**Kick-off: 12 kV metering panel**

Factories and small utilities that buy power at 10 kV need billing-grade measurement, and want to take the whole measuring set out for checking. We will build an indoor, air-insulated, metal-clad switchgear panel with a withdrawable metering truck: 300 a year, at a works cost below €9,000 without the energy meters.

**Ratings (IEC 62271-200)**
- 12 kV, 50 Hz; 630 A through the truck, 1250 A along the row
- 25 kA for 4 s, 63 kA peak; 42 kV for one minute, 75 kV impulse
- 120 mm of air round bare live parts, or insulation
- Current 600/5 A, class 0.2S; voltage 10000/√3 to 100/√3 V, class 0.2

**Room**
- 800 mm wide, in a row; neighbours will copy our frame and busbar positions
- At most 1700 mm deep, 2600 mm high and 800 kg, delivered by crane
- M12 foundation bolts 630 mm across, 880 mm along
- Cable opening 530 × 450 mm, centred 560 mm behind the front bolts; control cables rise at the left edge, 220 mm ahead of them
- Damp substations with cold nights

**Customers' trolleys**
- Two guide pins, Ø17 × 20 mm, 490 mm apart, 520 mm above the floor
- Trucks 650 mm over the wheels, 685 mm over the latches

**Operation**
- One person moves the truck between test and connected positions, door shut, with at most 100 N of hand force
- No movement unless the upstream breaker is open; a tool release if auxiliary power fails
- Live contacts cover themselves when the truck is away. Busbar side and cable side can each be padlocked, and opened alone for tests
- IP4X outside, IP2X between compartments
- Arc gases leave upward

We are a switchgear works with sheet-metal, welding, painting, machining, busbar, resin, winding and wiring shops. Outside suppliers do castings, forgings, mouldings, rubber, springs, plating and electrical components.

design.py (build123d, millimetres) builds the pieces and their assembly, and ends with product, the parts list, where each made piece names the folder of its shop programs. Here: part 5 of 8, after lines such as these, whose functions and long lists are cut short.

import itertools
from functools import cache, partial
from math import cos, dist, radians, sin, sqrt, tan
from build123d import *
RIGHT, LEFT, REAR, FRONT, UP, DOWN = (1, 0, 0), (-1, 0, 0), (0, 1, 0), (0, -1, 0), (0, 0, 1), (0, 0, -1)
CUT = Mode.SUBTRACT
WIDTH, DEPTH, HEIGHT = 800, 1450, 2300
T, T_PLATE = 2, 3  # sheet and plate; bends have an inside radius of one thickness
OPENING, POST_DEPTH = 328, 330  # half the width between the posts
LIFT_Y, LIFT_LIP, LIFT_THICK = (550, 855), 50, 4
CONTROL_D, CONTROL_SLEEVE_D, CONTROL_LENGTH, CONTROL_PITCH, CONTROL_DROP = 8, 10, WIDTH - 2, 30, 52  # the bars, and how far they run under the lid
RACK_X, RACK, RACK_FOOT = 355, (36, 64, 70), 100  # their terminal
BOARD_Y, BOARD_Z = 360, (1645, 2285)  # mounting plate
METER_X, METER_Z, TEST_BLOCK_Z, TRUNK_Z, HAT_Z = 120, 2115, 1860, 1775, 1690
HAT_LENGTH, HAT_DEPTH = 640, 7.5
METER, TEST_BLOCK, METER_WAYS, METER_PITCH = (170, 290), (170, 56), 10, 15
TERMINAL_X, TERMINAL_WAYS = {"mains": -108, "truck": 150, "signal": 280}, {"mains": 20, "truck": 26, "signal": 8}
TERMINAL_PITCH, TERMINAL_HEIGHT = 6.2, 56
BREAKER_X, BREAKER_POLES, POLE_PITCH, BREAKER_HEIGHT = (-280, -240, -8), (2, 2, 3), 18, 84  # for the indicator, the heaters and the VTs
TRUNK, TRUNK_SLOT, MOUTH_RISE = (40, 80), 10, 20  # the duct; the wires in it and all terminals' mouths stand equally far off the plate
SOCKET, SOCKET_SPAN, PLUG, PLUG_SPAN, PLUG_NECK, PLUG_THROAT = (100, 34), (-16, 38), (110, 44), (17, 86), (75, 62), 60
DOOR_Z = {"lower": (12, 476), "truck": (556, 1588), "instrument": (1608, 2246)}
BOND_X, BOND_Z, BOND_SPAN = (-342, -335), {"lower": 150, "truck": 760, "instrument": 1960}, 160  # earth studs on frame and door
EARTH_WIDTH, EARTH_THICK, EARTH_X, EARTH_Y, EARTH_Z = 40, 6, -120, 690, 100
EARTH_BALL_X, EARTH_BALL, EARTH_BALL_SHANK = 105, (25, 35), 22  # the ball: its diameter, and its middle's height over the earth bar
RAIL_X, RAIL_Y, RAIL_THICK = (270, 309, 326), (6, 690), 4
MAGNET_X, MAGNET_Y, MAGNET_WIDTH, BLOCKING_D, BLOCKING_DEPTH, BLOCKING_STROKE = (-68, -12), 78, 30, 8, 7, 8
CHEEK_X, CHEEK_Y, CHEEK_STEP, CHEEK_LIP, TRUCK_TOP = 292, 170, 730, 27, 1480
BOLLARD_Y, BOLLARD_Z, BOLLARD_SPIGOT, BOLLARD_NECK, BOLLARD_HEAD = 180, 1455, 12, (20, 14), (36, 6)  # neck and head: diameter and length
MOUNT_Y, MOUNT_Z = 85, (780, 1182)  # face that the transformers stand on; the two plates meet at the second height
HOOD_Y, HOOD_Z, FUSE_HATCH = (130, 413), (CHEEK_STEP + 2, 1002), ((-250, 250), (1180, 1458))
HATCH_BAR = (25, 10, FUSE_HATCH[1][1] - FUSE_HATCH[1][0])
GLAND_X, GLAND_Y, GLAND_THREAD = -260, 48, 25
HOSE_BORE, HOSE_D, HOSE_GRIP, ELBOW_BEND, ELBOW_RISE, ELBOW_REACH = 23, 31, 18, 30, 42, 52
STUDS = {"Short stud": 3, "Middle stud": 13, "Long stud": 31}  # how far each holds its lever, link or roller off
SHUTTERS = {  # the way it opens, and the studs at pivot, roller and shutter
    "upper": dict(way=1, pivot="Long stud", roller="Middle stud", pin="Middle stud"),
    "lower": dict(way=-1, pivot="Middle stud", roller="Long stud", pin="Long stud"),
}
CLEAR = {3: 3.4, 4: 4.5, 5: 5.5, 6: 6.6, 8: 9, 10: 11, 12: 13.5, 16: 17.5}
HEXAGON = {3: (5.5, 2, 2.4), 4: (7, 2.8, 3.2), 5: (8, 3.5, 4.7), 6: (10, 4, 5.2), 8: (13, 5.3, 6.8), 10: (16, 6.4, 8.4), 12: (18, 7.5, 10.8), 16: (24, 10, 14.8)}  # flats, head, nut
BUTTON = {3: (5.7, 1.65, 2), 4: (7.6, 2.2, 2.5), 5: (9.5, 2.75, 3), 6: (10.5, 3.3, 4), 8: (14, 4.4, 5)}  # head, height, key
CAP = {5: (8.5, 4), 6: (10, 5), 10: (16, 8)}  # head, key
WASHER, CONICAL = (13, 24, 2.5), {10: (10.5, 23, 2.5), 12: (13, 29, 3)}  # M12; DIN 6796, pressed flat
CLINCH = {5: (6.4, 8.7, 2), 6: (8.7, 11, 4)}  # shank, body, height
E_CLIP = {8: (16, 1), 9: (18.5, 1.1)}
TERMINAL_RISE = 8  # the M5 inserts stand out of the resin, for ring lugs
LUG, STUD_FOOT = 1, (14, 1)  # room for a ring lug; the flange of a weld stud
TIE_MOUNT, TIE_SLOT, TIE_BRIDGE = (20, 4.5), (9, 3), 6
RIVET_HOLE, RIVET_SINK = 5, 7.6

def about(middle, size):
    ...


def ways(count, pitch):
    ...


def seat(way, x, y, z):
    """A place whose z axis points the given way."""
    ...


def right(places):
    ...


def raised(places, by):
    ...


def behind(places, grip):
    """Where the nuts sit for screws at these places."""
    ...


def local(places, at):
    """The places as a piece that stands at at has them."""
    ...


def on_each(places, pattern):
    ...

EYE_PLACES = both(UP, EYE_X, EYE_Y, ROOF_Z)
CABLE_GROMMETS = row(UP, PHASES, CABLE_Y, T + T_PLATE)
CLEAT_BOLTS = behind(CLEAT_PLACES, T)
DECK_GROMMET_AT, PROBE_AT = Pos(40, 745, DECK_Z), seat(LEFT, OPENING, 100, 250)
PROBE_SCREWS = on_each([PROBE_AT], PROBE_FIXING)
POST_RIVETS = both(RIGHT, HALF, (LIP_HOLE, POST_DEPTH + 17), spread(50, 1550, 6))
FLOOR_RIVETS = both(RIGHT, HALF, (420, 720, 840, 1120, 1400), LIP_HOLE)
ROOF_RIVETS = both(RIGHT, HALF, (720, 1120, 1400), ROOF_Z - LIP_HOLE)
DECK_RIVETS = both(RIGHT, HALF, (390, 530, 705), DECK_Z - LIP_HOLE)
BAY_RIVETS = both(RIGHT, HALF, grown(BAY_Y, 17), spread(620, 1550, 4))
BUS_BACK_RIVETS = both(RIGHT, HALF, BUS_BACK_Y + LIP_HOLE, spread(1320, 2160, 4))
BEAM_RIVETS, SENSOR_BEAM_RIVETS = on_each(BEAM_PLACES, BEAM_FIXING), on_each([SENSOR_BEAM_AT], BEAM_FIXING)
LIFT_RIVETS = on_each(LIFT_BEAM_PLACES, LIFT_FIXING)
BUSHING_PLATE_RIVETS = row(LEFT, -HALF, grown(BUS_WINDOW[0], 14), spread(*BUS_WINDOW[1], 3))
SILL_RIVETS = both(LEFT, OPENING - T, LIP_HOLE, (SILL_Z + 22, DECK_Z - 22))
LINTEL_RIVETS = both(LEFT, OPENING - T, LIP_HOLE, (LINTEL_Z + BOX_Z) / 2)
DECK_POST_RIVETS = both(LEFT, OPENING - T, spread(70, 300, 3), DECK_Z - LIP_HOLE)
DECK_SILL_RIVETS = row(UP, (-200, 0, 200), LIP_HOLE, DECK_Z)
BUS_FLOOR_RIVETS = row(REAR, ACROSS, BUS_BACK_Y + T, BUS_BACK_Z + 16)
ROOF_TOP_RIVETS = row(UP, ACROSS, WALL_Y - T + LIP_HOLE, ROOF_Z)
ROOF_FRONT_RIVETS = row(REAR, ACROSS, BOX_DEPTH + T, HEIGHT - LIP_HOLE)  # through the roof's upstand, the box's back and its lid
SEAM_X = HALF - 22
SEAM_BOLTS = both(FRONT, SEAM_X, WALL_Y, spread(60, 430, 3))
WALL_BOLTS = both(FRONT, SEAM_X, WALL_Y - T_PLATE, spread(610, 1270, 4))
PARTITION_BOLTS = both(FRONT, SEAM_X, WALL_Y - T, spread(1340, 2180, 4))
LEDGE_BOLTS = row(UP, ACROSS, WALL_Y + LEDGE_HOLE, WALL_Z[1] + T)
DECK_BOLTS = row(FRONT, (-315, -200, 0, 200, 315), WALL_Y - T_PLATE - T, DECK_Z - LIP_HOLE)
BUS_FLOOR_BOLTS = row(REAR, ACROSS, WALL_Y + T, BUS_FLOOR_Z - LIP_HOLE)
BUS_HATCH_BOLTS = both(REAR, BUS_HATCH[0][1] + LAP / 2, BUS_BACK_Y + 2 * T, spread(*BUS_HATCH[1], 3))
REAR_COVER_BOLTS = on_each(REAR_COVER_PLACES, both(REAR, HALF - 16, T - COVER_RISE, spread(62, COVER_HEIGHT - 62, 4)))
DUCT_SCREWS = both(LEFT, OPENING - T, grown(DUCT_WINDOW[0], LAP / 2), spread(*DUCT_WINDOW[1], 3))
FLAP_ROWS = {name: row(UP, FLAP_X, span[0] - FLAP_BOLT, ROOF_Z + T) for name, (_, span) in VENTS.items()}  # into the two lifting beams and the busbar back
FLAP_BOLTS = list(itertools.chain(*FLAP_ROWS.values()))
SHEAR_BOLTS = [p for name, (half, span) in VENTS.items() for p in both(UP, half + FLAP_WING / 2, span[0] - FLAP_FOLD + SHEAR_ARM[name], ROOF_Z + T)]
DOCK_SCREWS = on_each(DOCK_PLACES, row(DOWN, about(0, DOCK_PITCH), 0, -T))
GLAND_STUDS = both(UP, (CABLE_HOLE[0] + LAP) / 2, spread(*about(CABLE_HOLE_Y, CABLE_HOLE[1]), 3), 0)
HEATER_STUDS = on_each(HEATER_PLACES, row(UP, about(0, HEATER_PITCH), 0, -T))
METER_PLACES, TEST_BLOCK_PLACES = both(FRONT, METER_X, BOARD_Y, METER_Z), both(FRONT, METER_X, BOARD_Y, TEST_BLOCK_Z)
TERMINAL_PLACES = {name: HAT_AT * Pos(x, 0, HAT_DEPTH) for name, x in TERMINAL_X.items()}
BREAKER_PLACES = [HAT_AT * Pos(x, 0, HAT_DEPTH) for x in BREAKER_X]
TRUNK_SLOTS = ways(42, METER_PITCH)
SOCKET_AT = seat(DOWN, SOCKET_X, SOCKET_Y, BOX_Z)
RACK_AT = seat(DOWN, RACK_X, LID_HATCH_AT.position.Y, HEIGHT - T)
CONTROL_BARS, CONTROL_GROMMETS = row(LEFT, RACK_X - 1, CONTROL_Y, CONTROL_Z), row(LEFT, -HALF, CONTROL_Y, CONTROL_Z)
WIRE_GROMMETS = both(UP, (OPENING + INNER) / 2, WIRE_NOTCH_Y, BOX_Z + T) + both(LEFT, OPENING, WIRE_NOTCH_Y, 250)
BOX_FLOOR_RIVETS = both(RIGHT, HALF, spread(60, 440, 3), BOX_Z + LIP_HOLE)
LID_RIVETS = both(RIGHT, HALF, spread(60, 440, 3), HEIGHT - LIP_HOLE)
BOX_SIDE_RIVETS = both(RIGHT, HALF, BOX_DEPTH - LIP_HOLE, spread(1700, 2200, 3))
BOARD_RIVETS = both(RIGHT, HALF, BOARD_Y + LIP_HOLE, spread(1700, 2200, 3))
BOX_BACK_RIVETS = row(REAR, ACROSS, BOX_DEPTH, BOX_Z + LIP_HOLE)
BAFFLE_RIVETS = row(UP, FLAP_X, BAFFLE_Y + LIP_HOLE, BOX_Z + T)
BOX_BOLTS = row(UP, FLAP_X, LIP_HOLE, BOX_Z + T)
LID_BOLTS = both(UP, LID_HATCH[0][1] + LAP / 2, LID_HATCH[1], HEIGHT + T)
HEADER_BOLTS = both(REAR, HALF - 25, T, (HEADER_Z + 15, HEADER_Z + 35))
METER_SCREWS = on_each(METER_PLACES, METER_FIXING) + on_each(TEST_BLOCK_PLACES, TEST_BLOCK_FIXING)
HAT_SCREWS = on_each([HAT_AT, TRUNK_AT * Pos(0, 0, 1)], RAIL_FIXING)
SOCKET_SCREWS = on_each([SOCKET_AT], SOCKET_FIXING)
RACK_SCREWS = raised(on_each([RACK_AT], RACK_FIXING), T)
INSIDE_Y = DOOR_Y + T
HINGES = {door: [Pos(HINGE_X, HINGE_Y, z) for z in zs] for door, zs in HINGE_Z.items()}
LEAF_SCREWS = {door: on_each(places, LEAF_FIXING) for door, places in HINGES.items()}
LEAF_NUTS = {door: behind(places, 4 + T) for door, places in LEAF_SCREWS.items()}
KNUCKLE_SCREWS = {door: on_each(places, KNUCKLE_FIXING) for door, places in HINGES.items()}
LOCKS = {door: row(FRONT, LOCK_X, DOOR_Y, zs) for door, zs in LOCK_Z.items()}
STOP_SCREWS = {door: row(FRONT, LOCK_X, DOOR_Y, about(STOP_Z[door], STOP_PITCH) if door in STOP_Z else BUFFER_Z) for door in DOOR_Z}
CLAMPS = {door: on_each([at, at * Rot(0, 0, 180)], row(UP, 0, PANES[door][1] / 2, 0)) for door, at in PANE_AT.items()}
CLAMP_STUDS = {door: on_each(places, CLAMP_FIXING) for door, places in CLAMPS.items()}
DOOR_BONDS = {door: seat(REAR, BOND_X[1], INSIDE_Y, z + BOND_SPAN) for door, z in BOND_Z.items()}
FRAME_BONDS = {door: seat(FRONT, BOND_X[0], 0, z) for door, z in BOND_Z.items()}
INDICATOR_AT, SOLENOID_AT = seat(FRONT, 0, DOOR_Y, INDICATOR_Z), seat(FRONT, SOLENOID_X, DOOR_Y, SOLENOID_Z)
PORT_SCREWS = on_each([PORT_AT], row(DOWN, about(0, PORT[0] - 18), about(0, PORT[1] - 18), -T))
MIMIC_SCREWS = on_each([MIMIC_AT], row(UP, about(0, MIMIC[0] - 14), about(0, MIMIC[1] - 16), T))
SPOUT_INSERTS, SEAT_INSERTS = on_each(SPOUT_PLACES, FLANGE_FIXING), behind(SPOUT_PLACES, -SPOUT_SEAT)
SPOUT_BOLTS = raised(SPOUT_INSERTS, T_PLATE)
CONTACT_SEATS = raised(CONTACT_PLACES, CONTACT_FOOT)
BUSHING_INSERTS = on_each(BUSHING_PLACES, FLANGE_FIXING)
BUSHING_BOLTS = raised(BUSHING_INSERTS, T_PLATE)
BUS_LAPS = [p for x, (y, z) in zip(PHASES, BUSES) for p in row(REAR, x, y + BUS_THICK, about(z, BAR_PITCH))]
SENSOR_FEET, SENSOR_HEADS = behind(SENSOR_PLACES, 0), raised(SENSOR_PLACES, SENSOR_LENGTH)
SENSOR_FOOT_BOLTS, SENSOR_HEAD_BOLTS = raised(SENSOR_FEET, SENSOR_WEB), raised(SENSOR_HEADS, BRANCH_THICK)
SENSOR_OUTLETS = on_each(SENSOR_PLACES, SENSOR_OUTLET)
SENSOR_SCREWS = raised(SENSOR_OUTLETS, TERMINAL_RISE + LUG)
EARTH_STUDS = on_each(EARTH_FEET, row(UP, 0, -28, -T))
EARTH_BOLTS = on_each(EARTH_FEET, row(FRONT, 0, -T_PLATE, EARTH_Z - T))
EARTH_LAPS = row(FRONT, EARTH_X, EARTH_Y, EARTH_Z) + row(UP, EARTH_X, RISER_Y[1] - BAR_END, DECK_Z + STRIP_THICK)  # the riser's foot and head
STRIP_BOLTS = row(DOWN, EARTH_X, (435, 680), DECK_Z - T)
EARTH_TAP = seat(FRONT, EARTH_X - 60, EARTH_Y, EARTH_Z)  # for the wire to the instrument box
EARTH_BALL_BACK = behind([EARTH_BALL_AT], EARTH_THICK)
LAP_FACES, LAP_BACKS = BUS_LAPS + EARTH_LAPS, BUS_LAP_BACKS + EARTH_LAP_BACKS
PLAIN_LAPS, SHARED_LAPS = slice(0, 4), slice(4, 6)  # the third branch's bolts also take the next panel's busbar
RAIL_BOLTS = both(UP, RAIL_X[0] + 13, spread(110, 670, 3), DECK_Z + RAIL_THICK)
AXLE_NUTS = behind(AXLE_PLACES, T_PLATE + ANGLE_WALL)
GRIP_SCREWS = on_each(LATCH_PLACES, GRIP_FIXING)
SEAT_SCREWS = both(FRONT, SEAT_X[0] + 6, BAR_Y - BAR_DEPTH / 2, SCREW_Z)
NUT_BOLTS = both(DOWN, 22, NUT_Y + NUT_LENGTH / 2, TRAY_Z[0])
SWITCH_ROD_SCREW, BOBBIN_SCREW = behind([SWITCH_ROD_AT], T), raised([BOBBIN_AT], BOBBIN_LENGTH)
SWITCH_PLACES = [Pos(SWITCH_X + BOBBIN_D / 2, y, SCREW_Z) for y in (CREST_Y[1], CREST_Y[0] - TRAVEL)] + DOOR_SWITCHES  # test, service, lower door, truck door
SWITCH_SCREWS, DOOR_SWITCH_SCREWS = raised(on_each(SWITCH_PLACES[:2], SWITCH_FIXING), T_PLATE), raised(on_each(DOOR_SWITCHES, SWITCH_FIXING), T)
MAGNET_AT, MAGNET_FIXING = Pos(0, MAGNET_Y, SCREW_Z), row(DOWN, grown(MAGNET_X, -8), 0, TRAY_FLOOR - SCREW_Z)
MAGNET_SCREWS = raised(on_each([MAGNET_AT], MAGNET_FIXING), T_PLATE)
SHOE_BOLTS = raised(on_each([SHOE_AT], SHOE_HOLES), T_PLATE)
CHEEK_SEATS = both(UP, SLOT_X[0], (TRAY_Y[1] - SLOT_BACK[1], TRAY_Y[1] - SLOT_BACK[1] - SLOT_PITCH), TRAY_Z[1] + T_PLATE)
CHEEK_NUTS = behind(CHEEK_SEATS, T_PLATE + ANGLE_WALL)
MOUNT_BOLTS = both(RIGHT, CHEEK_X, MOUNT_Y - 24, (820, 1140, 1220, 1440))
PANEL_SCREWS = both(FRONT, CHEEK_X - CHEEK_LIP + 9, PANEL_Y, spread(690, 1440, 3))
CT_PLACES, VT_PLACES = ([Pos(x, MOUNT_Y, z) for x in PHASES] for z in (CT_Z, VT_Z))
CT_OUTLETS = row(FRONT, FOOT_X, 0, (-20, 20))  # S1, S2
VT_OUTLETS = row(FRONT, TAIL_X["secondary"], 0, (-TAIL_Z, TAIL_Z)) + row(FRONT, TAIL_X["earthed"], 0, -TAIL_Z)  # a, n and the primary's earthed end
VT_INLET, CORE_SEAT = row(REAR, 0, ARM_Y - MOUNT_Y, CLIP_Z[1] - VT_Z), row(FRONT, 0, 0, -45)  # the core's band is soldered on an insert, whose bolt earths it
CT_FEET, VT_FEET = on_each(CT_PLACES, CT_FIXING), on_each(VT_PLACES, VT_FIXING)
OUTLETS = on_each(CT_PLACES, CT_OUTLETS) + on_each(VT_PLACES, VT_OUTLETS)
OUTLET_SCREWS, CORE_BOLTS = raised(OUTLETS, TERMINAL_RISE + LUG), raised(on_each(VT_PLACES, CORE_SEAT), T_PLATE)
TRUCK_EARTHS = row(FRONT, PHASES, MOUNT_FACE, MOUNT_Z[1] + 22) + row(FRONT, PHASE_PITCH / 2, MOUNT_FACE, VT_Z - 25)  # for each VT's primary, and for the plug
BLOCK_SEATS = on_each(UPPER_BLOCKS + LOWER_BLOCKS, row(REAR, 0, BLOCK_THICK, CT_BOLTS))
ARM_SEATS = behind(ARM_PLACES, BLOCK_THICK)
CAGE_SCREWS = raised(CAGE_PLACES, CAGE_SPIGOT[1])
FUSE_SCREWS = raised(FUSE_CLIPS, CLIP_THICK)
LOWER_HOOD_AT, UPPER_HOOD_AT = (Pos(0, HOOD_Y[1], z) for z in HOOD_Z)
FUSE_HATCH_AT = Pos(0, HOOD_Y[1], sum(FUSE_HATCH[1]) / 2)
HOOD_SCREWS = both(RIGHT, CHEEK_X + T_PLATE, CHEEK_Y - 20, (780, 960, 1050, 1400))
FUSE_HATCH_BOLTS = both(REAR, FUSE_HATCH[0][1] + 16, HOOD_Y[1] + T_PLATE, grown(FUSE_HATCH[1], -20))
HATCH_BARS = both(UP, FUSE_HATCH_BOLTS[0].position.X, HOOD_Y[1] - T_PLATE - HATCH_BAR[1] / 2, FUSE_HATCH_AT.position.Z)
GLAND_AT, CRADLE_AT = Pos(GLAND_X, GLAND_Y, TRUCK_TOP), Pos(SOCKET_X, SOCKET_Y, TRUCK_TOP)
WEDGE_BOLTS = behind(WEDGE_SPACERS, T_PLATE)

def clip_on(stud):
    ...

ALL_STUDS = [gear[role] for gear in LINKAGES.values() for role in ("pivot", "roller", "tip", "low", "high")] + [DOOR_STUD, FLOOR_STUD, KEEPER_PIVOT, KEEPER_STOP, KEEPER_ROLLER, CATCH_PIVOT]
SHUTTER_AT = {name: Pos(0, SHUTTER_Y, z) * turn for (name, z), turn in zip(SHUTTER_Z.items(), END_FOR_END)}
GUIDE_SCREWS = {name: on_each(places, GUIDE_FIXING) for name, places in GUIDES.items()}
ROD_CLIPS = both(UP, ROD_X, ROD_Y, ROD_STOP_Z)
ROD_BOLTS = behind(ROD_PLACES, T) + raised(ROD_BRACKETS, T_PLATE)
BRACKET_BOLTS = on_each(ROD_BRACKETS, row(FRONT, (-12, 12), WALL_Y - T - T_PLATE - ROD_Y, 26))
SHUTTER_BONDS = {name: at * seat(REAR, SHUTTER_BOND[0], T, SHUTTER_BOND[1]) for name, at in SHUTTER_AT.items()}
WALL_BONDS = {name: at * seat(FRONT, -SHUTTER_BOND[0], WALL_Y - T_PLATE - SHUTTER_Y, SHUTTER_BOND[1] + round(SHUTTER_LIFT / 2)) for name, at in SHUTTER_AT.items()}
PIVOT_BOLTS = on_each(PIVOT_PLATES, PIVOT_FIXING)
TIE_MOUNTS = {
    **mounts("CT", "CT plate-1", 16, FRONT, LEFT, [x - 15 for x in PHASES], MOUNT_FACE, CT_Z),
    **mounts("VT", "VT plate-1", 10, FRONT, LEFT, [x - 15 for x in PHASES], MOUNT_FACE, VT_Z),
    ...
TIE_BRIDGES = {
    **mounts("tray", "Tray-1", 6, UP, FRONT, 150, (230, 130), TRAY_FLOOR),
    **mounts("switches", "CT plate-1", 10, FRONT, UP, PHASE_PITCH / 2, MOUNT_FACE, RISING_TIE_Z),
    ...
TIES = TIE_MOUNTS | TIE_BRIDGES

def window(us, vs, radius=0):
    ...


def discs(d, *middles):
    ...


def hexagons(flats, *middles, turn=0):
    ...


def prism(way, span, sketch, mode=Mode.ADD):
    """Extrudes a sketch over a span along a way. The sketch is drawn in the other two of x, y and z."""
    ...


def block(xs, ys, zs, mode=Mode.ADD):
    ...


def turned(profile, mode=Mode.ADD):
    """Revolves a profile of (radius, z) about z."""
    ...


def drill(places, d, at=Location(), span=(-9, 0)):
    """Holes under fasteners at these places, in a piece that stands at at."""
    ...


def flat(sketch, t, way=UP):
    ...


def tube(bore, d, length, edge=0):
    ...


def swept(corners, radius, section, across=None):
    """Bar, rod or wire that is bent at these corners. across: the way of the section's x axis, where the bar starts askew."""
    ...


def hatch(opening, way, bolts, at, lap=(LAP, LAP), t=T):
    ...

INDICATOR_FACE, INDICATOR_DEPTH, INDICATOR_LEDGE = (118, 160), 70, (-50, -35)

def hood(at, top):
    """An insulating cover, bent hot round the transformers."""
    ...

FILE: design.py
def make_upper_hood():
    with BuildPart() as cover:
        add(hood(UPPER_HOOD_AT, TRUCK_TOP))
        prism(FRONT, (0, T_PLATE), window(FUSE_HATCH[0], [z - HOOD_Z[1] for z in FUSE_HATCH[1]], 8), CUT)
        prism(RIGHT, about(0, WIDTH), window((-HOOD_Y[1], BOLLARD_Y + 30 - HOOD_Y[1]), [z - HOOD_Z[1] for z in (BOLLARD_Z - 35, TRUCK_TOP + 10)], 8), CUT)  # room for the slings
        drill(FUSE_HATCH_BOLTS, CLEAR[6], UPPER_HOOD_AT)
    return cover.part


HATCH_BAR_HOLES = local(raised(right(FUSE_HATCH_BOLTS), -2 * T_PLATE), HATCH_BARS[0])


def make_hatch_bar():
    """Cemented inside the hood, it gives the nylon bolts their thread."""
    with BuildPart() as bar:
        Box(*HATCH_BAR)
        drill(HATCH_BAR_HOLES, 6, span=(-HATCH_BAR[1], 0))
    return bar.part


def make_fuse_hatch():
    return hatch(FUSE_HATCH, REAR, FUSE_HATCH_BOLTS, FUSE_HATCH_AT, (30, 8), T_PLATE)


def make_hose_elbow():
    line = [(0, 0, 0), (0, 0, ELBOW_RISE), (ELBOW_REACH, 0, ELBOW_RISE)]
    with BuildPart() as elbow:
        add(swept(line, ELBOW_BEND, discs(HOSE_D)))
        prism(UP, (-12, 0), discs(GLAND_THREAD))
        prism(UP, (0, 8), hexagons(34))
        prism(RIGHT, (ELBOW_BEND + 1, ELBOW_REACH), discs(HOSE_D + 7, (0, ELBOW_RISE)))
        add(swept([(0, 0, -12), *line[1:]], ELBOW_BEND, discs(GLAND_THREAD - 4)), mode=CUT)
        prism(RIGHT, (ELBOW_REACH - HOSE_GRIP, ELBOW_REACH), discs(HOSE_D, (0, ELBOW_RISE)), CUT)
    return elbow.part


def make_elbow_nut():
    with BuildPart() as nut:
        prism(UP, (0, 6), hexagons(32))
        prism(UP, (0, 6), discs(GLAND_THREAD), CUT)
    return nut.part


# ---------------------------------------------------------------- Standard parts


def shank(d, length):
    return [(0, -length), (d / 2 - 0.5, -length), (d / 2, 0.5 - length), (d / 2, 0)]


def make_bolt(d, length):
    with BuildPart() as bolt:
        turned([*shank(d, length), (0, 0)])
        prism(UP, (0, HEXAGON[d][1]), hexagons(HEXAGON[d][0]))
    return bolt.part


def make_flange_bolt():
    """DIN 6921 M6 x 8. Its flange spreads the preload on the polycarbonate hoods."""
    with BuildPart() as bolt:
        turned([*shank(6, 8), (7.1, 0), (7.1, 1.1), (4, 2.2), (0, 2.2)])
        prism(UP, (0, 6.6), hexagons(HEXAGON[6][0]))
    return bolt.part


def make_button_screw(d, length):
    head, height, key = BUTTON[d]
    with BuildPart() as screw:
        turned([*shank(d, length), (head / 2, 0), (head / 2, 0.2 * height), (0.4 * head, 0.65 * height), (0.22 * head, height), (0, height)])
        prism(UP, (0.3 * height, height), hexagons(key), CUT)
    return screw.part


def make_flange_screw():
    """ISO 7380-2 M8 x 12."""
    with BuildPart() as screw:
        add(make_button_screw(8, 12))
        prism(UP, (0, 1.5), discs(17.8))
        prism(UP, (0.3 * BUTTON[8][1], 1.5), hexagons(BUTTON[8][2]), CUT)
    return screw.part


def make_cap_screw(d, length):
    head, key = CAP[d]
    with BuildPart() as screw:
        turned([*shank(d, length), (head / 2, 0), (head / 2, d), (0, d)])
        prism(UP, (0.45 * d, d), hexagons(key), CUT)
    return screw.part


def make_nut(d):
    with BuildPart() as nut:
        prism(UP, (0, HEXAGON[d][2]), hexagons(HEXAGON[d][0]))
        prism(UP, (0, HEXAGON[d][2]), discs(d), CUT)
    return nut.part


def make_nylon_insert_nut():
    """ISO 7040 M10."""
    with BuildPart() as nut:
        add(make_nut(10))
        turned([(5, 8.4), (7.5, 8.4), (6.4, 11.4), (5, 11.4)])
    return nut.part


def make_washer():
    return tube(*WASHER)


def make_conical_washer(d):
    return tube(*CONICAL[d])


def make_pin(d, length):
    """A dowel, or a self-clinching stud."""
    return flat(discs(d), length)


def make_earth_stud():
    d, height = STUD_FOOT
    with BuildPart() as pin:
        prism(UP, (0, height), discs(d))
        prism(UP, (height, 12), discs(6))
    return pin.part


def make_earth_nut():
    """DIN 6923 M6, serrated."""
    with BuildPart() as nut:
        turned([(0, 0), (7.1, 0), (7.1, 1.1), (4.5, 2), (0, 2)])
        prism(UP, (0, 6), hexagons(HEXAGON[6][0]))
        prism(UP, (0, 6), discs(6), CUT)
    return nut.part


def make_clinch_nut(d):
    neck, body, height = CLINCH[d]
    with BuildPart() as nut:
        turned([(d / 2, -0.9), (neck / 2, -0.9), (neck / 2, 0), (body / 2, 0), (body / 2, height), (d / 2, height)])
    return nut.part


def make_blind_rivet(grip, flush=False):
    """As set."""
    r, sink = RIVET_HOLE / 2, RIVET_SINK / 2
    head = [(r, r - sink), (sink, 0), (1.2, 0)] if flush else [(r, 0), (4.7, 0), (3, 1.3), (1.2, 1.5)]
    with BuildPart() as rivet:
        turned([(0, -grip - 4), (r, -grip - 4), (r + 1, -grip - 1.5), (r + 1, -grip), (r, -grip), *head, (1.2, -1), (0, -1)])
    return rivet.part


def make_e_clip(groove):
    d, thickness = E_CLIP[groove]
    with BuildPart() as clip:
        add(tube(groove, d, thickness))
        block((0, d), about(0, 0.85 * groove), (0, thickness), CUT)
    return clip.part


def make_ball_stud():
    """Takes the earth clamp of a portable earthing set."""
    d, height = EARTH_BALL
    with BuildPart() as ball:
        turned([*shank(12, EARTH_BALL_SHANK), (7, 0), (7, height), (0, height)])
        prism(UP, (0, 8), hexagons(22))
        with Locations((0, 0, height)):
            Sphere(d / 2)
    return ball.part


def make_eye_bolt():
    """DIN 580 M16."""
    with BuildPart() as eye:
        turned([*shank(16, 27), (17.5, 0), (17.5, 6), (11, 12), (0, 12)])
        with Locations(seat(RIGHT, 0, 0, 30.5)):
            Torus(24.5, 7)
    return eye.part


# ---------------------------------------------------------------- Assembly


def of_doors(places):
    return [p for door in DOOR_Z for p in places[door]]


def on_washers(places):
    return raised(places, WASHER[2])


def on_conicals(places, d):
    return raised(places, CONICAL[d][2])


def on_lugs(studs):
    return raised(studs, STUD_FOOT[1] + LUG)


def other_hand(place):
    return Pos(-place.position.X, place.position.Y, place.position.Z)


def copies(part, places):
    return [place * part for place in places]


CLINCHED = BUS_HATCH_BOLTS + REAR_COVER_BOLTS + BOX_BOLTS + LID_BOLTS + HEADER_BOLTS
WALL_LUG_BOLTS, BAR_LUG_BOLT = raised(WALL_BONDS.values(), LUG), raised([EARTH_TAP], LUG)
FLOOR_STUDS, DECK_STUDS = GLAND_STUDS + EARTH_STUDS + HEATER_STUDS[2:], HEATER_STUDS[:2]
PRESS_STUDS = FLOOR_STUDS + DECK_STUDS
UNDER_SILL, PAST_POST = 130, [(OPENING - 12 - SEAM_X, 0, 0)]  # ways in through the front
SEAM_NUTS, WALL_NUTS, PARTITION_NUTS = behind(SEAM_BOLTS, 2 * T), behind(WALL_BOLTS, 2 * T + T_PLATE), behind(PARTITION_BOLTS, 3 * T)
RAIL_NUTS, EARTH_NUTS, MOUNT_NUTS = behind(RAIL_BOLTS, RAIL_THICK + T), behind(EARTH_BOLTS, T_PLATE + EARTH_THICK), behind(MOUNT_BOLTS, 2 * T_PLATE)
EYE_NUTS = behind(EYE_PLACES, T + LIFT_THICK)
BONDS = [*DOOR_BONDS.values(), *FRAME_BONDS.values(), *TRUCK_EARTHS, *SHUTTER_BONDS.values()]

# Where each kind of small part goes
SMALL = {
    "Flush rivet": POST_RIVETS + FLOOR_RIVETS + ROOF_RIVETS + DECK_RIVETS + BAY_RIVETS + BUS_BACK_RIVETS + BEAM_RIVETS + BOX_FLOOR_RIVETS + LID_RIVETS + BOX_SIDE_RIVETS + BOARD_RIVETS,
    "Long flush rivet": BUSHING_PLATE_RIVETS,
    "Beam rivet": SENSOR_BEAM_RIVETS + LIFT_RIVETS,
    "Dome rivet": SILL_RIVETS + LINTEL_RIVETS + DECK_POST_RIVETS + DECK_SILL_RIVETS + BUS_FLOOR_RIVETS + ROOF_TOP_RIVETS + BOX_BACK_RIVETS + BAFFLE_RIVETS,
    "Long dome rivet": ROOF_FRONT_RIVETS,
    "Flange bolt": HOOD_SCREWS,
    "Bolt M6x8": LEDGE_BOLTS + PIVOT_BOLTS + DECK_BOLTS + BUS_FLOOR_BOLTS + WALL_LUG_BOLTS + BAR_LUG_BOLT,
    "Bolt M6x12": CLINCHED + FLAP_BOLTS + STRIP_BOLTS + SHOE_BOLTS,
    "Bolt M6x16": BRACKET_BOLTS + ROD_BOLTS,
    "Bolt M8x16": SEAM_BOLTS + PARTITION_BOLTS + WALL_BOLTS + RAIL_BOLTS + MOUNT_BOLTS + SPOUT_BOLTS + BUSHING_BOLTS + NUT_BOLTS + CORE_BOLTS,
    "Bolt M8x25": EARTH_BOLTS + WEDGE_BOLTS,
    "Bolt M10x20": SENSOR_FOOT_BOLTS + CLEAT_BOLTS + raised(CT_FEET + VT_FEET, T_PLATE),
    "Bolt M10x25": SENSOR_HEAD_BOLTS,
    "Bolt M10x30": on_conicals(BLOCK_SEATS, 10),
    "Bolt M12x25": on_washers(CHEEK_SEATS),
    "Bolt M12x40": on_washers(BUS_LAPS[PLAIN_LAPS] + EARTH_LAPS) + on_conicals(ARM_SEATS, 12),
    "Bolt M12x50": on_washers(BUS_LAPS[SHARED_LAPS]),
    "Nylon bolt": FUSE_HATCH_BOLTS,
    "Nylon flap bolt": SHEAR_BOLTS,
    "Screw M3x6": PORT_SCREWS + MIMIC_SCREWS,

    "Screw M4x10": METER_SCREWS + HAT_SCREWS + SOCKET_SCREWS + of_doors(STOP_SCREWS) + SWITCH_SCREWS + PROBE_SCREWS + DOOR_SWITCH_SCREWS + RACK_SCREWS,
    "Screw M5x8": of_doors(KNUCKLE_SCREWS) + OUTLET_SCREWS + SENSOR_SCREWS,
    "Screw M5x12": of_doors(LEAF_SCREWS) + GUIDE_SCREWS["upper"] + GUIDE_SCREWS["lower"] + MAGNET_SCREWS,
    "Screw M6x12": DUCT_SCREWS + DOCK_SCREWS + SEAT_SCREWS + PANEL_SCREWS + SWITCH_ROD_SCREW,
    "Screw M8x12": FUSE_SCREWS,
    "Flange screw": CAGE_SCREWS,
    "Cap screw M5x16": GRIP_SCREWS,
    "Cap screw M6x35": BOBBIN_SCREW,
    "Cap screw M10x65": on_conicals(CONTACT_SEATS, 10),
    "Nut M4": raised(of_doors(CLAMP_STUDS), T + 1),
    "Nut M6": behind(BRACKET_BOLTS, T + T_PLATE) + raised(PRESS_STUDS, T + T_PLATE),
    "Nut M8": SEAM_NUTS + WALL_NUTS + PARTITION_NUTS + RAIL_NUTS + EARTH_NUTS + MOUNT_NUTS,
    "Nut M10": AXLE_NUTS,
    "Nut M12": on_conicals(LAP_BACKS, 12) + CHEEK_NUTS + on_conicals(EARTH_BALL_BACK, 12),
    "Nut M16": EYE_NUTS,
    "Conical washer M10": BLOCK_SEATS + CONTACT_SEATS,
    "Conical washer M12": LAP_BACKS + ARM_SEATS + EARTH_BALL_BACK,
    "Washer M12": LAP_FACES + CHEEK_SEATS,
    "Clinch nut M5": of_doors(LEAF_NUTS),
    "Clinch nut M6": behind(CLINCHED + DUCT_SCREWS, 2 * T) + behind(FLAP_ROWS["cable"], 3 * T),
    "Press stud": PRESS_STUDS,
    "Pane stud": of_doors(CLAMP_STUDS),
    "Earth stud": BONDS,
    "Earth nut": on_lugs(BONDS),
    "Tie mount": [place for _, place, _ in TIE_MOUNTS.values()],
    "Stud clip": [clip_on(pin) for pin in ALL_STUDS],
    "Rod clip": ROD_CLIPS,
    "Eye bolt": EYE_PLACES,
    "Cable grommet": CABLE_GROMMETS,
    "Wire grommet": WIRE_GROMMETS,
    "Deck grommet": [DECK_GROMMET_AT, *CONTROL_GROMMETS],
    "Insert M5": OUTLETS + SENSOR_OUTLETS,
    "Insert M8": SPOUT_INSERTS + BUSHING_INSERTS + on_each(VT_PLACES, CORE_SEAT),
    "Insert M10": SENSOR_FEET + CT_FEET + VT_FEET,
    "Inlet insert": on_each(VT_PLACES, VT_INLET),
    "Head insert": SENSOR_HEADS,
    "Pane clamp": of_doors(CLAMPS),
    **dict.fromkeys(("Hinge leaf", "Hinge knuckle"), of_doors(HINGES)),
    **dict.fromkeys(("Lock housing", "Lock insert", "Lock cam"), of_doors(LOCKS)),
    "Lock nut": behind(of_doors(LOCKS), T),
    **{kind: [place for name, place in ALL_STUDS if name == kind] for kind in STUDS},
}


def spot(place):
    return tuple(round(v + 0.013, 1) for v in place.position)


@cache
def numbers(kind):
    return {spot(place): n for n, place in enumerate(SMALL[kind], 1)}


def named(kind, places):
    """The copies of a small part that stand at these places."""
    return [f"{kind}-{numbers(kind)[spot(place)]}" for place in places]


def every(kind, count):
    return [f"{kind}-{n}" for n in range(1, count + 1)]


def put(way, travel, *names, via=()):
    """via: the further moves of a way in that isn't straight, from the place outward."""
    return {"put": list(names), **({"path": [[v * travel for v in way], *map(list, via)]} if via else {"from": list(way), "travel": travel})}


def fit(kind, places, travel=25, way=UP, via=()):
    """Steps that bring small parts in, each from its own way; via holds on the right, and mirrored on the left."""
    sides = {}
    for place, name in zip(places, named(kind, places)):
        side = tuple(round(v, 4) + 0 for v in (place * Pos(way)).position - place.position)
        sides.setdefault((side, tuple((x if place.position.X > 0 else -x, y, z) for x, y, z in via)), []).append(name)
    return [put(side, travel, *names, via=moves) for (side, moves), names in sides.items()]


def group(name, first, *steps):
    return {"group": name, "steps": [{"put": [first]}, *steps]}


def within(*steps):
    """The copies that these steps put."""
    return [name for step in steps for name in (within(*step["steps"]) if "group" in step else step["put"]) if name[0] != "@"]


def joined(names, to, how):
    return [[name, to, how] for name in names]


def paired(names, others, how):
    """Joins each of the others to its equal share of the names."""
    return [[name, others[k * len(others) // len(names)], how] for k, name in enumerate(names)]


def made(material, finish, *names, **more):
    return {name: {"folder": name.lower().replace(" ", "_"), "material": material, "finish": finish, **more} for name in names}


def bought(what, finish, material, grams, **more):
    return {"bought": what, "finish": finish, "material": material, "grams": grams, **more}


def thread(male, d, pitch, place, depth):
    return {"male": male, "d": d, "pitch": pitch, "from": list(place.position), "to": list((place * Pos(0, 0, -depth)).position)}


def joint(name, kind, on, at, axis, span=None, **more):
    return {"name": name, "type": kind, "on": on, "moves": name, "at": list(at.position), "axis": list(axis), **({"range": span} if span else {}), **more}


# ---------------------------------------------------------------- Wiring

MOUTH_Y, FORK_X = BOARD_Y - MOUTH_RISE, {"breakers": -205, "left": -30, "right": 30}  # where the bundle in the duct branches
COLOURS = {"A": "yellow", "B": "green", "C": "red"}
CT_WIRE, VT_WIRE, LOOM_WIRE, BOND_WIRE = "4 mm2", "2.5 mm2", "1 mm2 flex", "6 mm2 flex green-yellow"
CT_AMPS, VT_AMPS, HEATER_AMPS, SMALL_AMPS, ROW_AMPS = 5, 0.1, 0.45, 0.05, 8
FERRULE, CABLE_BEND, TAIL_SLACK, TAIL_BOW = 5, 28, 4, 10

# What passes plug and socket, by its pin. Up to 18 that is also its terminal on the truck's strip, where a bridge from 4 to 8 earths each secondary once.
VT_PINS = dict(zip(COLOURS, (19, 20, 21)))  # these go to the VT breaker
PLUG_PINS = {
    **{n: (f"I{phase}", f"{CT_WIRE} flex {colour}", CT_AMPS) for n, (phase, colour) in enumerate(COLOURS.items(), 1)},
    **{n: (f"I{phase} return", f"{CT_WIRE} flex black", CT_AMPS) for n, phase in enumerate(COLOURS, 4)},
    7: ("PE", f"{VT_WIRE} flex green-yellow", 0),
    8: ("UN", f"{VT_WIRE} flex blue", VT_AMPS),
    **{n: (net, f"{LOOM_WIRE} grey", SMALL_AMPS) for n, net in enumerate(("CLOSE IN", "CLOSE IN", "END", "END", "TEST", "COM", "COM", "SERVICE"), 9)},
    17: ("BLOCK N", f"{LOOM_WIRE} blue", SMALL_AMPS),
    18: ("BLOCK L", f"{LOOM_WIRE} brown", SMALL_AMPS),
    **{n: (f"U{phase}", f"{VT_WIRE} flex {COLOURS[phase]}", VT_AMPS) for phase, n in VT_PINS.items()},
}
# The door and cover switches by their terminals on the truck's strip; the upstream breaker by its terminals on the mains strip, and those on the truck's to which they lead.
DOOR_NETS = {19: "BLOCK L", 20: "DOORS", 21: "DOORS", 22: "PERMIT", 23: "END", 24: "LOCKED", 25: "LOCKED", 26: "CLOSE OUT"}
UPSTREAM = {17: ("BLOCK N", 17), 18: ("PERMIT", 22), 19: ("CLOSE IN", 9), 20: ("CLOSE OUT", 26)}
# The signal strip by its terminals; the screens end on the earth terminals 4 and 5.
LIVE_SIGNALS = {n: (f"LIVE {phase}", colour) for n, (phase, colour) in enumerate(COLOURS.items(), 1)}
PROBE_SIGNALS = {6: ("+5V", "brown"), 7: ("HUMIDITY", "green"), 8: ("0V", "white")}
STRIPS = {"mains": "Terminal strip-1", "truck": "Truck strip-1", "signal": "Signal strip-1"}
BREAKERS = ("Circuit breaker-1", "Circuit breaker-2", "VT breaker-1")


def point(place):
    return list(place.position)


def lug(kind, place, rise, out, size=5):
    """A ring lug on the small part that stands at this place."""
    return {"on": named(kind, [place])[0], "by": f"ring M{size}", "at": point(place * Pos(0, 0, rise)), "out": out, "row": list(Plane(place).z_dir)}


def earth_lug(place, out):
    return lug("Earth stud", place, STUD_FOOT[1], out, 6)


def bolted_lug(on, place, out):
    return {"on": on, "by": "ring M6", "at": point(place), "out": out, "row": list(Plane(place).z_dir)}


def ferrules(on, at, out, across, count, pitch, *used):
    """Wire ends in some of a row of screw terminals, whose middle is at."""
    mouths = [Vector(at) + Vector(across) * ways(count, pitch)[n - 1] for n in used]
    return {"on": on, "by": "ferrule", "at": list((mouths[0] + mouths[-1]) / 2), "out": out, "row": across, "pins": {str(n): list(mouth) for n, mouth in zip(used, mouths)}}


def on_plate(on, place, height, out, *terminals):
    return ferrules(on, (place.position.X, MOUTH_Y, place.position.Z + out[2] * height / 2), out, RIGHT, *terminals)


def strip_end(strip, out, *used):
    return on_plate(STRIPS[strip], TERMINAL_PLACES[strip], TERMINAL_HEIGHT, out, TERMINAL_WAYS[strip], TERMINAL_PITCH, *used)


def breaker_end(n, out, *used):
    return on_plate(BREAKERS[n - 1], BREAKER_PLACES[n - 1], BREAKER_HEIGHT, out, BREAKER_POLES[n - 1], POLE_PITCH, *used)


def block_end(n, out, way):
    return on_plate(f"Test block-{n}", TEST_BLOCK_PLACES[n - 1], TEST_BLOCK[1], out, METER_WAYS, METER_PITCH, way)


def lead(on, place, out):
    return {"on": on, "by": "lead", "at": point(place), "out": out}


def cable(kind, d, start, end, amps, *cores):
    return {"kind": kind, "d": d, "from": start, "to": end, "cores": [[net, str(a), str(b), colour, amps] for net, a, b, colour in cores]}


def twin_cable(start, end, first, second, amps=SMALL_AMPS):
    return cable("2x0.75 flex cable", 5.6, start, end, amps, (*first, "brown"), (*second, "blue"))


def quad_cable(start, end, *cores):
    return cable("4x0.5 flex cable", 5.7, start, end, SMALL_AMPS, *[(*core, colour) for core, colour in zip(cores, ("blue", "brown", "black", "grey"))])


def switch_lead(n):
    return lead(f"Switch case-{n}", SWITCH_PLACES[n - 1] * Pos(44, 0, -8), list(Plane(SWITCH_PLACES[n - 1]).x_dir))


def mains_cable(start, end, amps, nets, terminals, kind="3x1 flex cable", d=6.3):
    return cable(kind, d, start, end, amps, *zip((*nets, "PE"), terminals, (1, 2, 3), ("brown", "blue", "green-yellow")))


def tie(name):
    sheet, place, bundle = TIES[name]
    on, rise = (sheet, 0) if name in TIE_BRIDGES else (named("Tie mount", [place])[0], TIE_MOUNT[1])
    return {"tie": on, "at": point(place * Pos(0, 0, rise + bundle / 2)), "along": list(Plane(place).x_dir)}


def harness(name, after, ends, runs, holds=(), **conductors):
    """It is tied at each place that its runs name."""
    stations = [station for run in runs for station in (run["via"] if "via" in run else run)]
    ties = {station: tie(station) for station in TIES if station in stations}
    return {"name": name, "after": after, "ends": ends, "holds": ties | dict(holds), "runs": runs, **conductors}


def tied(*via):
    return {"via": list(via), "cover": "ties"}


def taut(*names):
    """The way along a row of ties, or along two rows whose ties take turns."""
    rows = [[station for station in TIES if station[:-2] == name] for name in names]
    via = rows[0][:1]
    for a, b in itertools.pairwise(filter(None, itertools.chain(*itertools.zip_longest(*rows)))):
        via += [round(dist(point(TIES[a][1]), point(TIES[b][1]))) + 1, b]
    return via


def in_duct(start, end, *corners, dressed=True):
    """From the first of these points to the last; single wires are bent by hand."""
    length = sum(itertools.starmap(dist, itertools.pairwise(corners)))
    return {"via": [start, round(length), *corners[1:-1], end], "in": "Wire duct-1", "dressed": dressed}


def jumper(name, after, first, second, way, net, *wire, pin=1):
    return harness(name, after, {"a": first, "b": second}, [["a", *way, "b"]], wires=[[net, f"a.{pin}", f"b.{pin}", *wire]])


def truck_harness():
    neck = SOCKET_AT * Pos(-PLUG_NECK[0], 0, PLUG_NECK[1])
    ends = {"plug": {"on": "Secondary socket-1", "drawn": "Secondary plug-1", "by": "heavy-duty", "at": point(neck * Pos(PLUG_THROAT, 0)), "out": LEFT, "fitted_in_place": True},
            "earth": earth_lug(TRUCK_EARTHS[-1], LEFT), "test": switch_lead(1), "service": switch_lead(2),
            "magnet": lead("Blocking magnet-1", MAGNET_AT * Pos(MAGNET_X[0] + 10, 0, MAGNET_WIDTH / 2), UP)}
    runs = [
        tied(*taut("CT", "CT gap")), tied(*taut("VT", "VT gap")), ["earth", 114, "VT 2"],
        ["test", 140, *taut("tray"), 315, [140, 48, MOUNT_Z[0]], "switches 1"], ["service", 305, [125, 48, MOUNT_Z[0]], "switches 1"], tied(*taut("switches"), 144, "CT 2"),
        ["magnet", 235, [-90, 48, MOUNT_Z[0]], *taut("blocking"), 144, "CT 1"], tied("CT 1", 143, *taut("cheek")), tied("VT 1", 108, "cheek 4"), ["cheek 4", 145, point(GLAND_AT), "elbow"],
        {"via": ["elbow", 456, [-25, 150, TRUCK_TOP + ELBOW_RISE], "neck"], "cover": f"conduit {HOSE_BORE}"}, ["neck", PLUG_THROAT - HOSE_GRIP / 2, "plug"],
    ]
    sources = {7: "earth", 8: "An"}
    for n, (phase, ct, vt) in enumerate(zip(COLOURS, CT_PLACES, VT_PLACES), 1):
        for mark, place, out, tie, length in (("S1", ct * CT_OUTLETS[0], LEFT, "CT", 56), ("S2", ct * CT_OUTLETS[1], LEFT, "CT", 56),
                                              ("a", vt * VT_OUTLETS[0], UP, "VT", 80), ("n", vt * VT_OUTLETS[1], DOWN, "VT", 80)):
            ends[phase + mark] = lug("Insert M5", place, TERMINAL_RISE, out)
            runs.append([phase + mark, length, f"{tie} {n}"])
        sources |= {n: f"{phase}S1", n + 3: f"{phase}S2", VT_PINS[phase]: f"{phase}a"}
    wires = [[PLUG_PINS[pin][0], f"{source}.1", f"plug.{pin}", *PLUG_PINS[pin][1:]] for pin, source in sources.items()]
    wires += [["UN", f"{a}n.1", f"{b}n.1", *PLUG_PINS[8][1:]] for a, b in itertools.pairwise(COLOURS)]  # the star point
    cables = [kind(unit, "plug", *[(PLUG_PINS[pin][0], core, pin) for core, pin in enumerate(pins, 1)])
              for kind, unit, pins in ((quad_cable, "test", (13, 14, 9, 11)), (quad_cable, "service", (16, 15, 10, 12)), (twin_cable, "magnet", (18, 17)))]
    grips = {"elbow": {"by": "Hose elbow-1", "at": point(GLAND_AT * Pos(ELBOW_REACH - HOSE_GRIP / 2, 0, ELBOW_RISE)), "along": RIGHT},
             "neck": {"by": "Secondary plug-1", "at": point(neck * Pos(HOSE_GRIP / 2, 0)), "along": RIGHT, "after": "Secondary plug-1"}}
    return harness("Truck", "Elbow nut-1", ends, runs, grips, wires=wires, cables=cables)


def earth_links():
    """For the inner end of each VT's primary, across each door's hinges, and from each shutter to the contact wall."""
    for phase, vt, place in zip(COLOURS, VT_PLACES, TRUCK_EARTHS):
        lugs = lug("Insert M5", vt * VT_OUTLETS[2], TERMINAL_RISE, RIGHT), earth_lug(place, UP)
        yield jumper(f"Primary earth {phase}", "Elbow nut-1", *lugs, [93], "PE", f"{VT_WIRE} green-yellow")
    for door, z in BOND_Z.items():
        lugs = earth_lug(FRAME_BONDS[door], UP), earth_lug(DOOR_BONDS[door], DOWN)
        yield jumper(f"{door.title()} door bond", f"@{door} door", *lugs, [175, [BOND_X[1] + 30, INSIDE_Y / 2, z + BOND_SPAN / 2]], "PE", BOND_WIRE)
    for name, at in SHUTTER_AT.items():
        way = SHUTTERS[name]["way"]
        lugs = bolted_lug("Contact wall-1", WALL_BONDS[name], (0.8 * way, 0, 0.6 * way)), earth_lug(SHUTTER_BONDS[name], (-0.8 * way, 0, 0.6 * way))
        yield jumper(f"{name.title()} shutter bond", "Rod bracket-1", *lugs, [255, point(at * Pos(-15, 32, 135))], "PE", BOND_WIRE)


def socket_harness():
    back = SOCKET_AT * Pos(0, 0, SOCKET_SPAN[0])
    pins = {str(pin): point(back * Pos(x, y)) for pin, (x, y) in zip(PLUG_PINS, itertools.product(ways(11, 7), about(0, 10)))}
    ends = {"socket": {"on": "Secondary socket-1", "by": "ferrule", "at": point(back), "out": UP, "row": RIGHT, "pins": pins},
            "strip": strip_end("truck", DOWN, *[pin for pin in PLUG_PINS if pin not in VT_PINS.values()]), "breaker": breaker_end(3, DOWN, 1, 2, 3)}
    poles = {pin: f"breaker.{pole}" for pole, pin in enumerate(VT_PINS.values(), 1)}
    metering = [[net, f"socket.{pin}", poles.get(pin, f"strip.{pin}"), wire, amps] for pin, (net, wire, amps) in PLUG_PINS.items() if not wire.startswith(LOOM_WIRE)]
    control = cable("10x0.5 flex cable", 8.4, "socket", "strip", SMALL_AMPS, *[(net, pin, pin, "black") for pin, (net, wire, _) in PLUG_PINS.items() if wire.startswith(LOOM_WIRE)])
    return harness("Socket", "@instrument box", ends, [tied("socket", 272, [190, 130, 1675], "tail", 107, "strip"), ["tail", 200, "breaker"]], wires=metering, cables=[control])


def meter_tails():
    """From each test block up to its meter, in a bow that lets the second ferrule be drawn back and entered. A phase has three ways: current in, voltage, current out."""
    tails = [(net, f"{size} {colour}", amps) for phase, colour in COLOURS.items()
             for net, size, amps in ((f"I{phase} in", CT_WIRE, CT_AMPS), (f"U{phase}", VT_WIRE, VT_AMPS), (f"I{phase} out", CT_WIRE, CT_AMPS))] + [("UN", f"{VT_WIRE} blue", VT_AMPS)]
    gap = METER_Z - TEST_BLOCK_Z - (METER[1] + TEST_BLOCK[1]) / 2 - 2 * FERRULE
    for (n, place), (way, (net, *wire)) in itertools.product(enumerate(METER_PLACES, 1), enumerate(tails, 1)):
        meter = on_plate(f"Energy meter-{n}", place, METER[1], DOWN, METER_WAYS, METER_PITCH, way)
        bow = list(Vector(meter["at"]) - (0, TAIL_BOW, FERRULE + gap / 2))
        yield jumper(f"Meter {n} {net}", "Circuit breaker-1", block_end(n, UP, way), meter, [gap + TAIL_SLACK, bow], f"Meter {n} {net}", *wire, pin=way)


def instrument_harness():
    """The meters' current paths lie in series, their voltage paths side by side. Sheathed cables, which keep mains from signals, leave the duct's left end for the door."""
    indicator = partial(ferrules, "Indicator case-1", point(INDICATOR_AT * Pos(INDICATOR_LEDGE[0], 0, -INDICATOR_DEPTH - 8)), LEFT, UP, 20, 7.62)
    ends = {"power": indicator(*range(1, 10)), "inputs": indicator(*range(11, 20)), "load1": breaker_end(1, DOWN, 1, 2), "load2": breaker_end(2, DOWN, 1, 2),
            "bars": ferrules("Bar terminal-1", point(RACK_AT * Pos(0, 0, RACK[2])), DOWN, REAR, 2, CONTROL_PITCH, 1, 2)}
    forks = {fork: {"at": [x, MOUTH_Y, TRUNK_Z], "along": RIGHT} for fork, x in {"mouth": -HAT_LENGTH / 2, **FORK_X}.items()}
    runs = [
        *[in_duct(a, b, forks[a]["at"], forks[b]["at"]) for a, b in itertools.pairwise(forks)], ["load1", 135, "loom 1"], ["load2", 148, "loom 1"],
        {"via": ["mouth", 278, [-372, 330, 1720], *taut("loom"), 340, [-270, 10, 1700], "hinge", 124, "door"], "cover": "sleeve"}, tied("door", 255, "power"), tied("door", 205, "inputs"),
        in_duct("right", "bars 1", forks["right"]["at"], *[[TRUNK_SLOTS[-2], MOUTH_Y, TRUNK_Z + reach] for reach in (0, TRUNK[0] / 2 + 10)], tie("bars 1")["at"]), tied(*taut("bars"), 270, "bars"),
    ]

    def branch_to(terminals, device, out, *used):
        """Leaves the duct by the nearest slot; a cable comes from the left, in a wide bend."""
        name, end = f"{terminals.__name__[:-4]} {device} {used[0]}", terminals(device, out, *used)
        if name not in ends:
            x = min(TRUNK_SLOTS, key=lambda slot: abs(slot - end["at"][0]))
            radius = CABLE_BEND * (len(used) > 1)
            fork = [fork for fork in FORK_X if FORK_X[fork] < x][-1] if radius else next((fork for fork in FORK_X if x < FORK_X[fork]), "right")
            bend = [[x - radius * (1 - sin(turn)), MOUTH_Y, TRUNK_Z - radius * (1 - cos(turn))] for turn in map(radians, range(0, 91, 15))]
            slot = bend if radius else [[x, MOUTH_Y, TRUNK_Z - out[2] * reach] for reach in (0, TRUNK[0] / 2 + 4)]
            ends[name] = end | {"after": "Circuit breaker-1"} if end["on"] == BREAKERS[2] else end  # the VT breaker is wired on the bench
            runs.append(in_duct(fork, name, forks[fork]["at"], *slot, list(Vector(end["at"]) + Vector(out) * FERRULE), dressed=not radius))
        return name

    def strip(name, n):
        return f"{branch_to(strip_end, name, UP, n)}.{n}"

    def test_block(n, way):
        return f"{branch_to(block_end, n, DOWN, way)}.{way}"

    wires = [["UN", a, b, f"{VT_WIRE} blue", VT_AMPS] for a, b in itertools.pairwise((strip("truck", 8), test_block(1, 10), test_block(2, 10)))]
    for n, (phase, colour) in enumerate(COLOURS.items(), 1):
        current, voltage, way = (f"{CT_WIRE} {colour}", CT_AMPS), (f"{VT_WIRE} {colour}", VT_AMPS), 3 * n - 1
        wires += [[f"I{phase}", strip("truck", n), test_block(1, way - 1), *current], [f"I{phase} link", test_block(1, way + 1), test_block(2, way - 1), *current],
                  [f"I{phase} return", test_block(2, way + 1), strip("truck", n + 3), *current],
                  [f"U{phase} fused", f"{branch_to(breaker_end, 3, UP, n)}.{n}", test_block(1, way), *voltage], [f"U{phase} fused", test_block(1, way), test_block(2, way), *voltage]]
    for pole, net, wire in ((1, "L", "1.5 mm2 brown"), (2, "N", "1.5 mm2 blue")):
        feeds = [f"{branch_to(breaker_end, n, UP, pole)}.{pole}" for n in (2, 1)]
        wires += [[net, a, b, wire, 1] for a, b in itertools.pairwise((strip("mains", 2 * pole - 1), *feeds))] + [[net, strip("mains", 2 * pole), f"bars.{pole}", wire, ROW_AMPS - 1]]
    wires += [[net, strip("mains", n), strip("truck", to), f"{LOOM_WIRE} {'blue' if net == 'BLOCK N' else 'brown'}", SMALL_AMPS] for n, (net, to) in UPSTREAM.items()]
    wires.append(["END", strip("truck", 11), strip("truck", 23), f"{LOOM_WIRE} brown", SMALL_AMPS])
    earths = [(("mains", 5), ("mains", 15)), (("mains", 16), ("mains", 10)), (("mains", 6), ("signal", 4)), (("signal", 5), ("truck", 7))]
    wires += [["PE", strip(*a), strip(*b), f"{VT_WIRE} green-yellow"] for a, b in earths]
    outputs = {7: ("LOCK L", "black"), 8: ("LOCK N", "grey"), 9: ("PE", "green-yellow"), 11: ("HEAT L", "brown"), 13: ("HEAT N", "blue")}
    positions = {13: ("TEST", "brown"), 14: ("COM", "black"), 16: ("SERVICE", "grey")}
    cables = [twin_cable(f"load{n}", "power", (f"L{n}", 1, 2 * n - 1), (f"N{n}", 2, 2 * n), amps) for n, amps in ((1, SMALL_AMPS), (2, 2 * HEATER_AMPS))]
    for kind, d, start, cores, end, first, amps in (
        ("5x0.75 flex cable", 7, "mains", outputs, "power", 5, 2 * HEATER_AMPS),
        ("3x0.75 flex cable", 5.7, "truck", positions, "inputs", 11, SMALL_AMPS),
        ("3x0.25 screened flex cable", 4.4, "signal", LIVE_SIGNALS, "inputs", 14, SMALL_AMPS),
        ("3x0.25 screened flex cable", 4.4, "signal", PROBE_SIGNALS, "inputs", 17, SMALL_AMPS),
    ):
        cables.append(cable(kind, d, branch_to(strip_end, start, UP, *cores), end, amps, *[(net, n, pin, colour) for pin, (n, (net, colour)) in enumerate(cores.items(), first)]))
    return harness("Instruments", "@instrument box", ends, runs, forks, wires=wires, cables=cables)


def up_the_post(side):
    """The way from the cable compartment into a post, and up to its last tie."""
    inlet = WIRE_GROMMETS[2 + (side == "left")]
    return [f"{side} post", 670, point(inlet * Pos(0, 0, 10)), point(inlet * Pos(0, 0, -10)), *taut(f"{side} duct")]
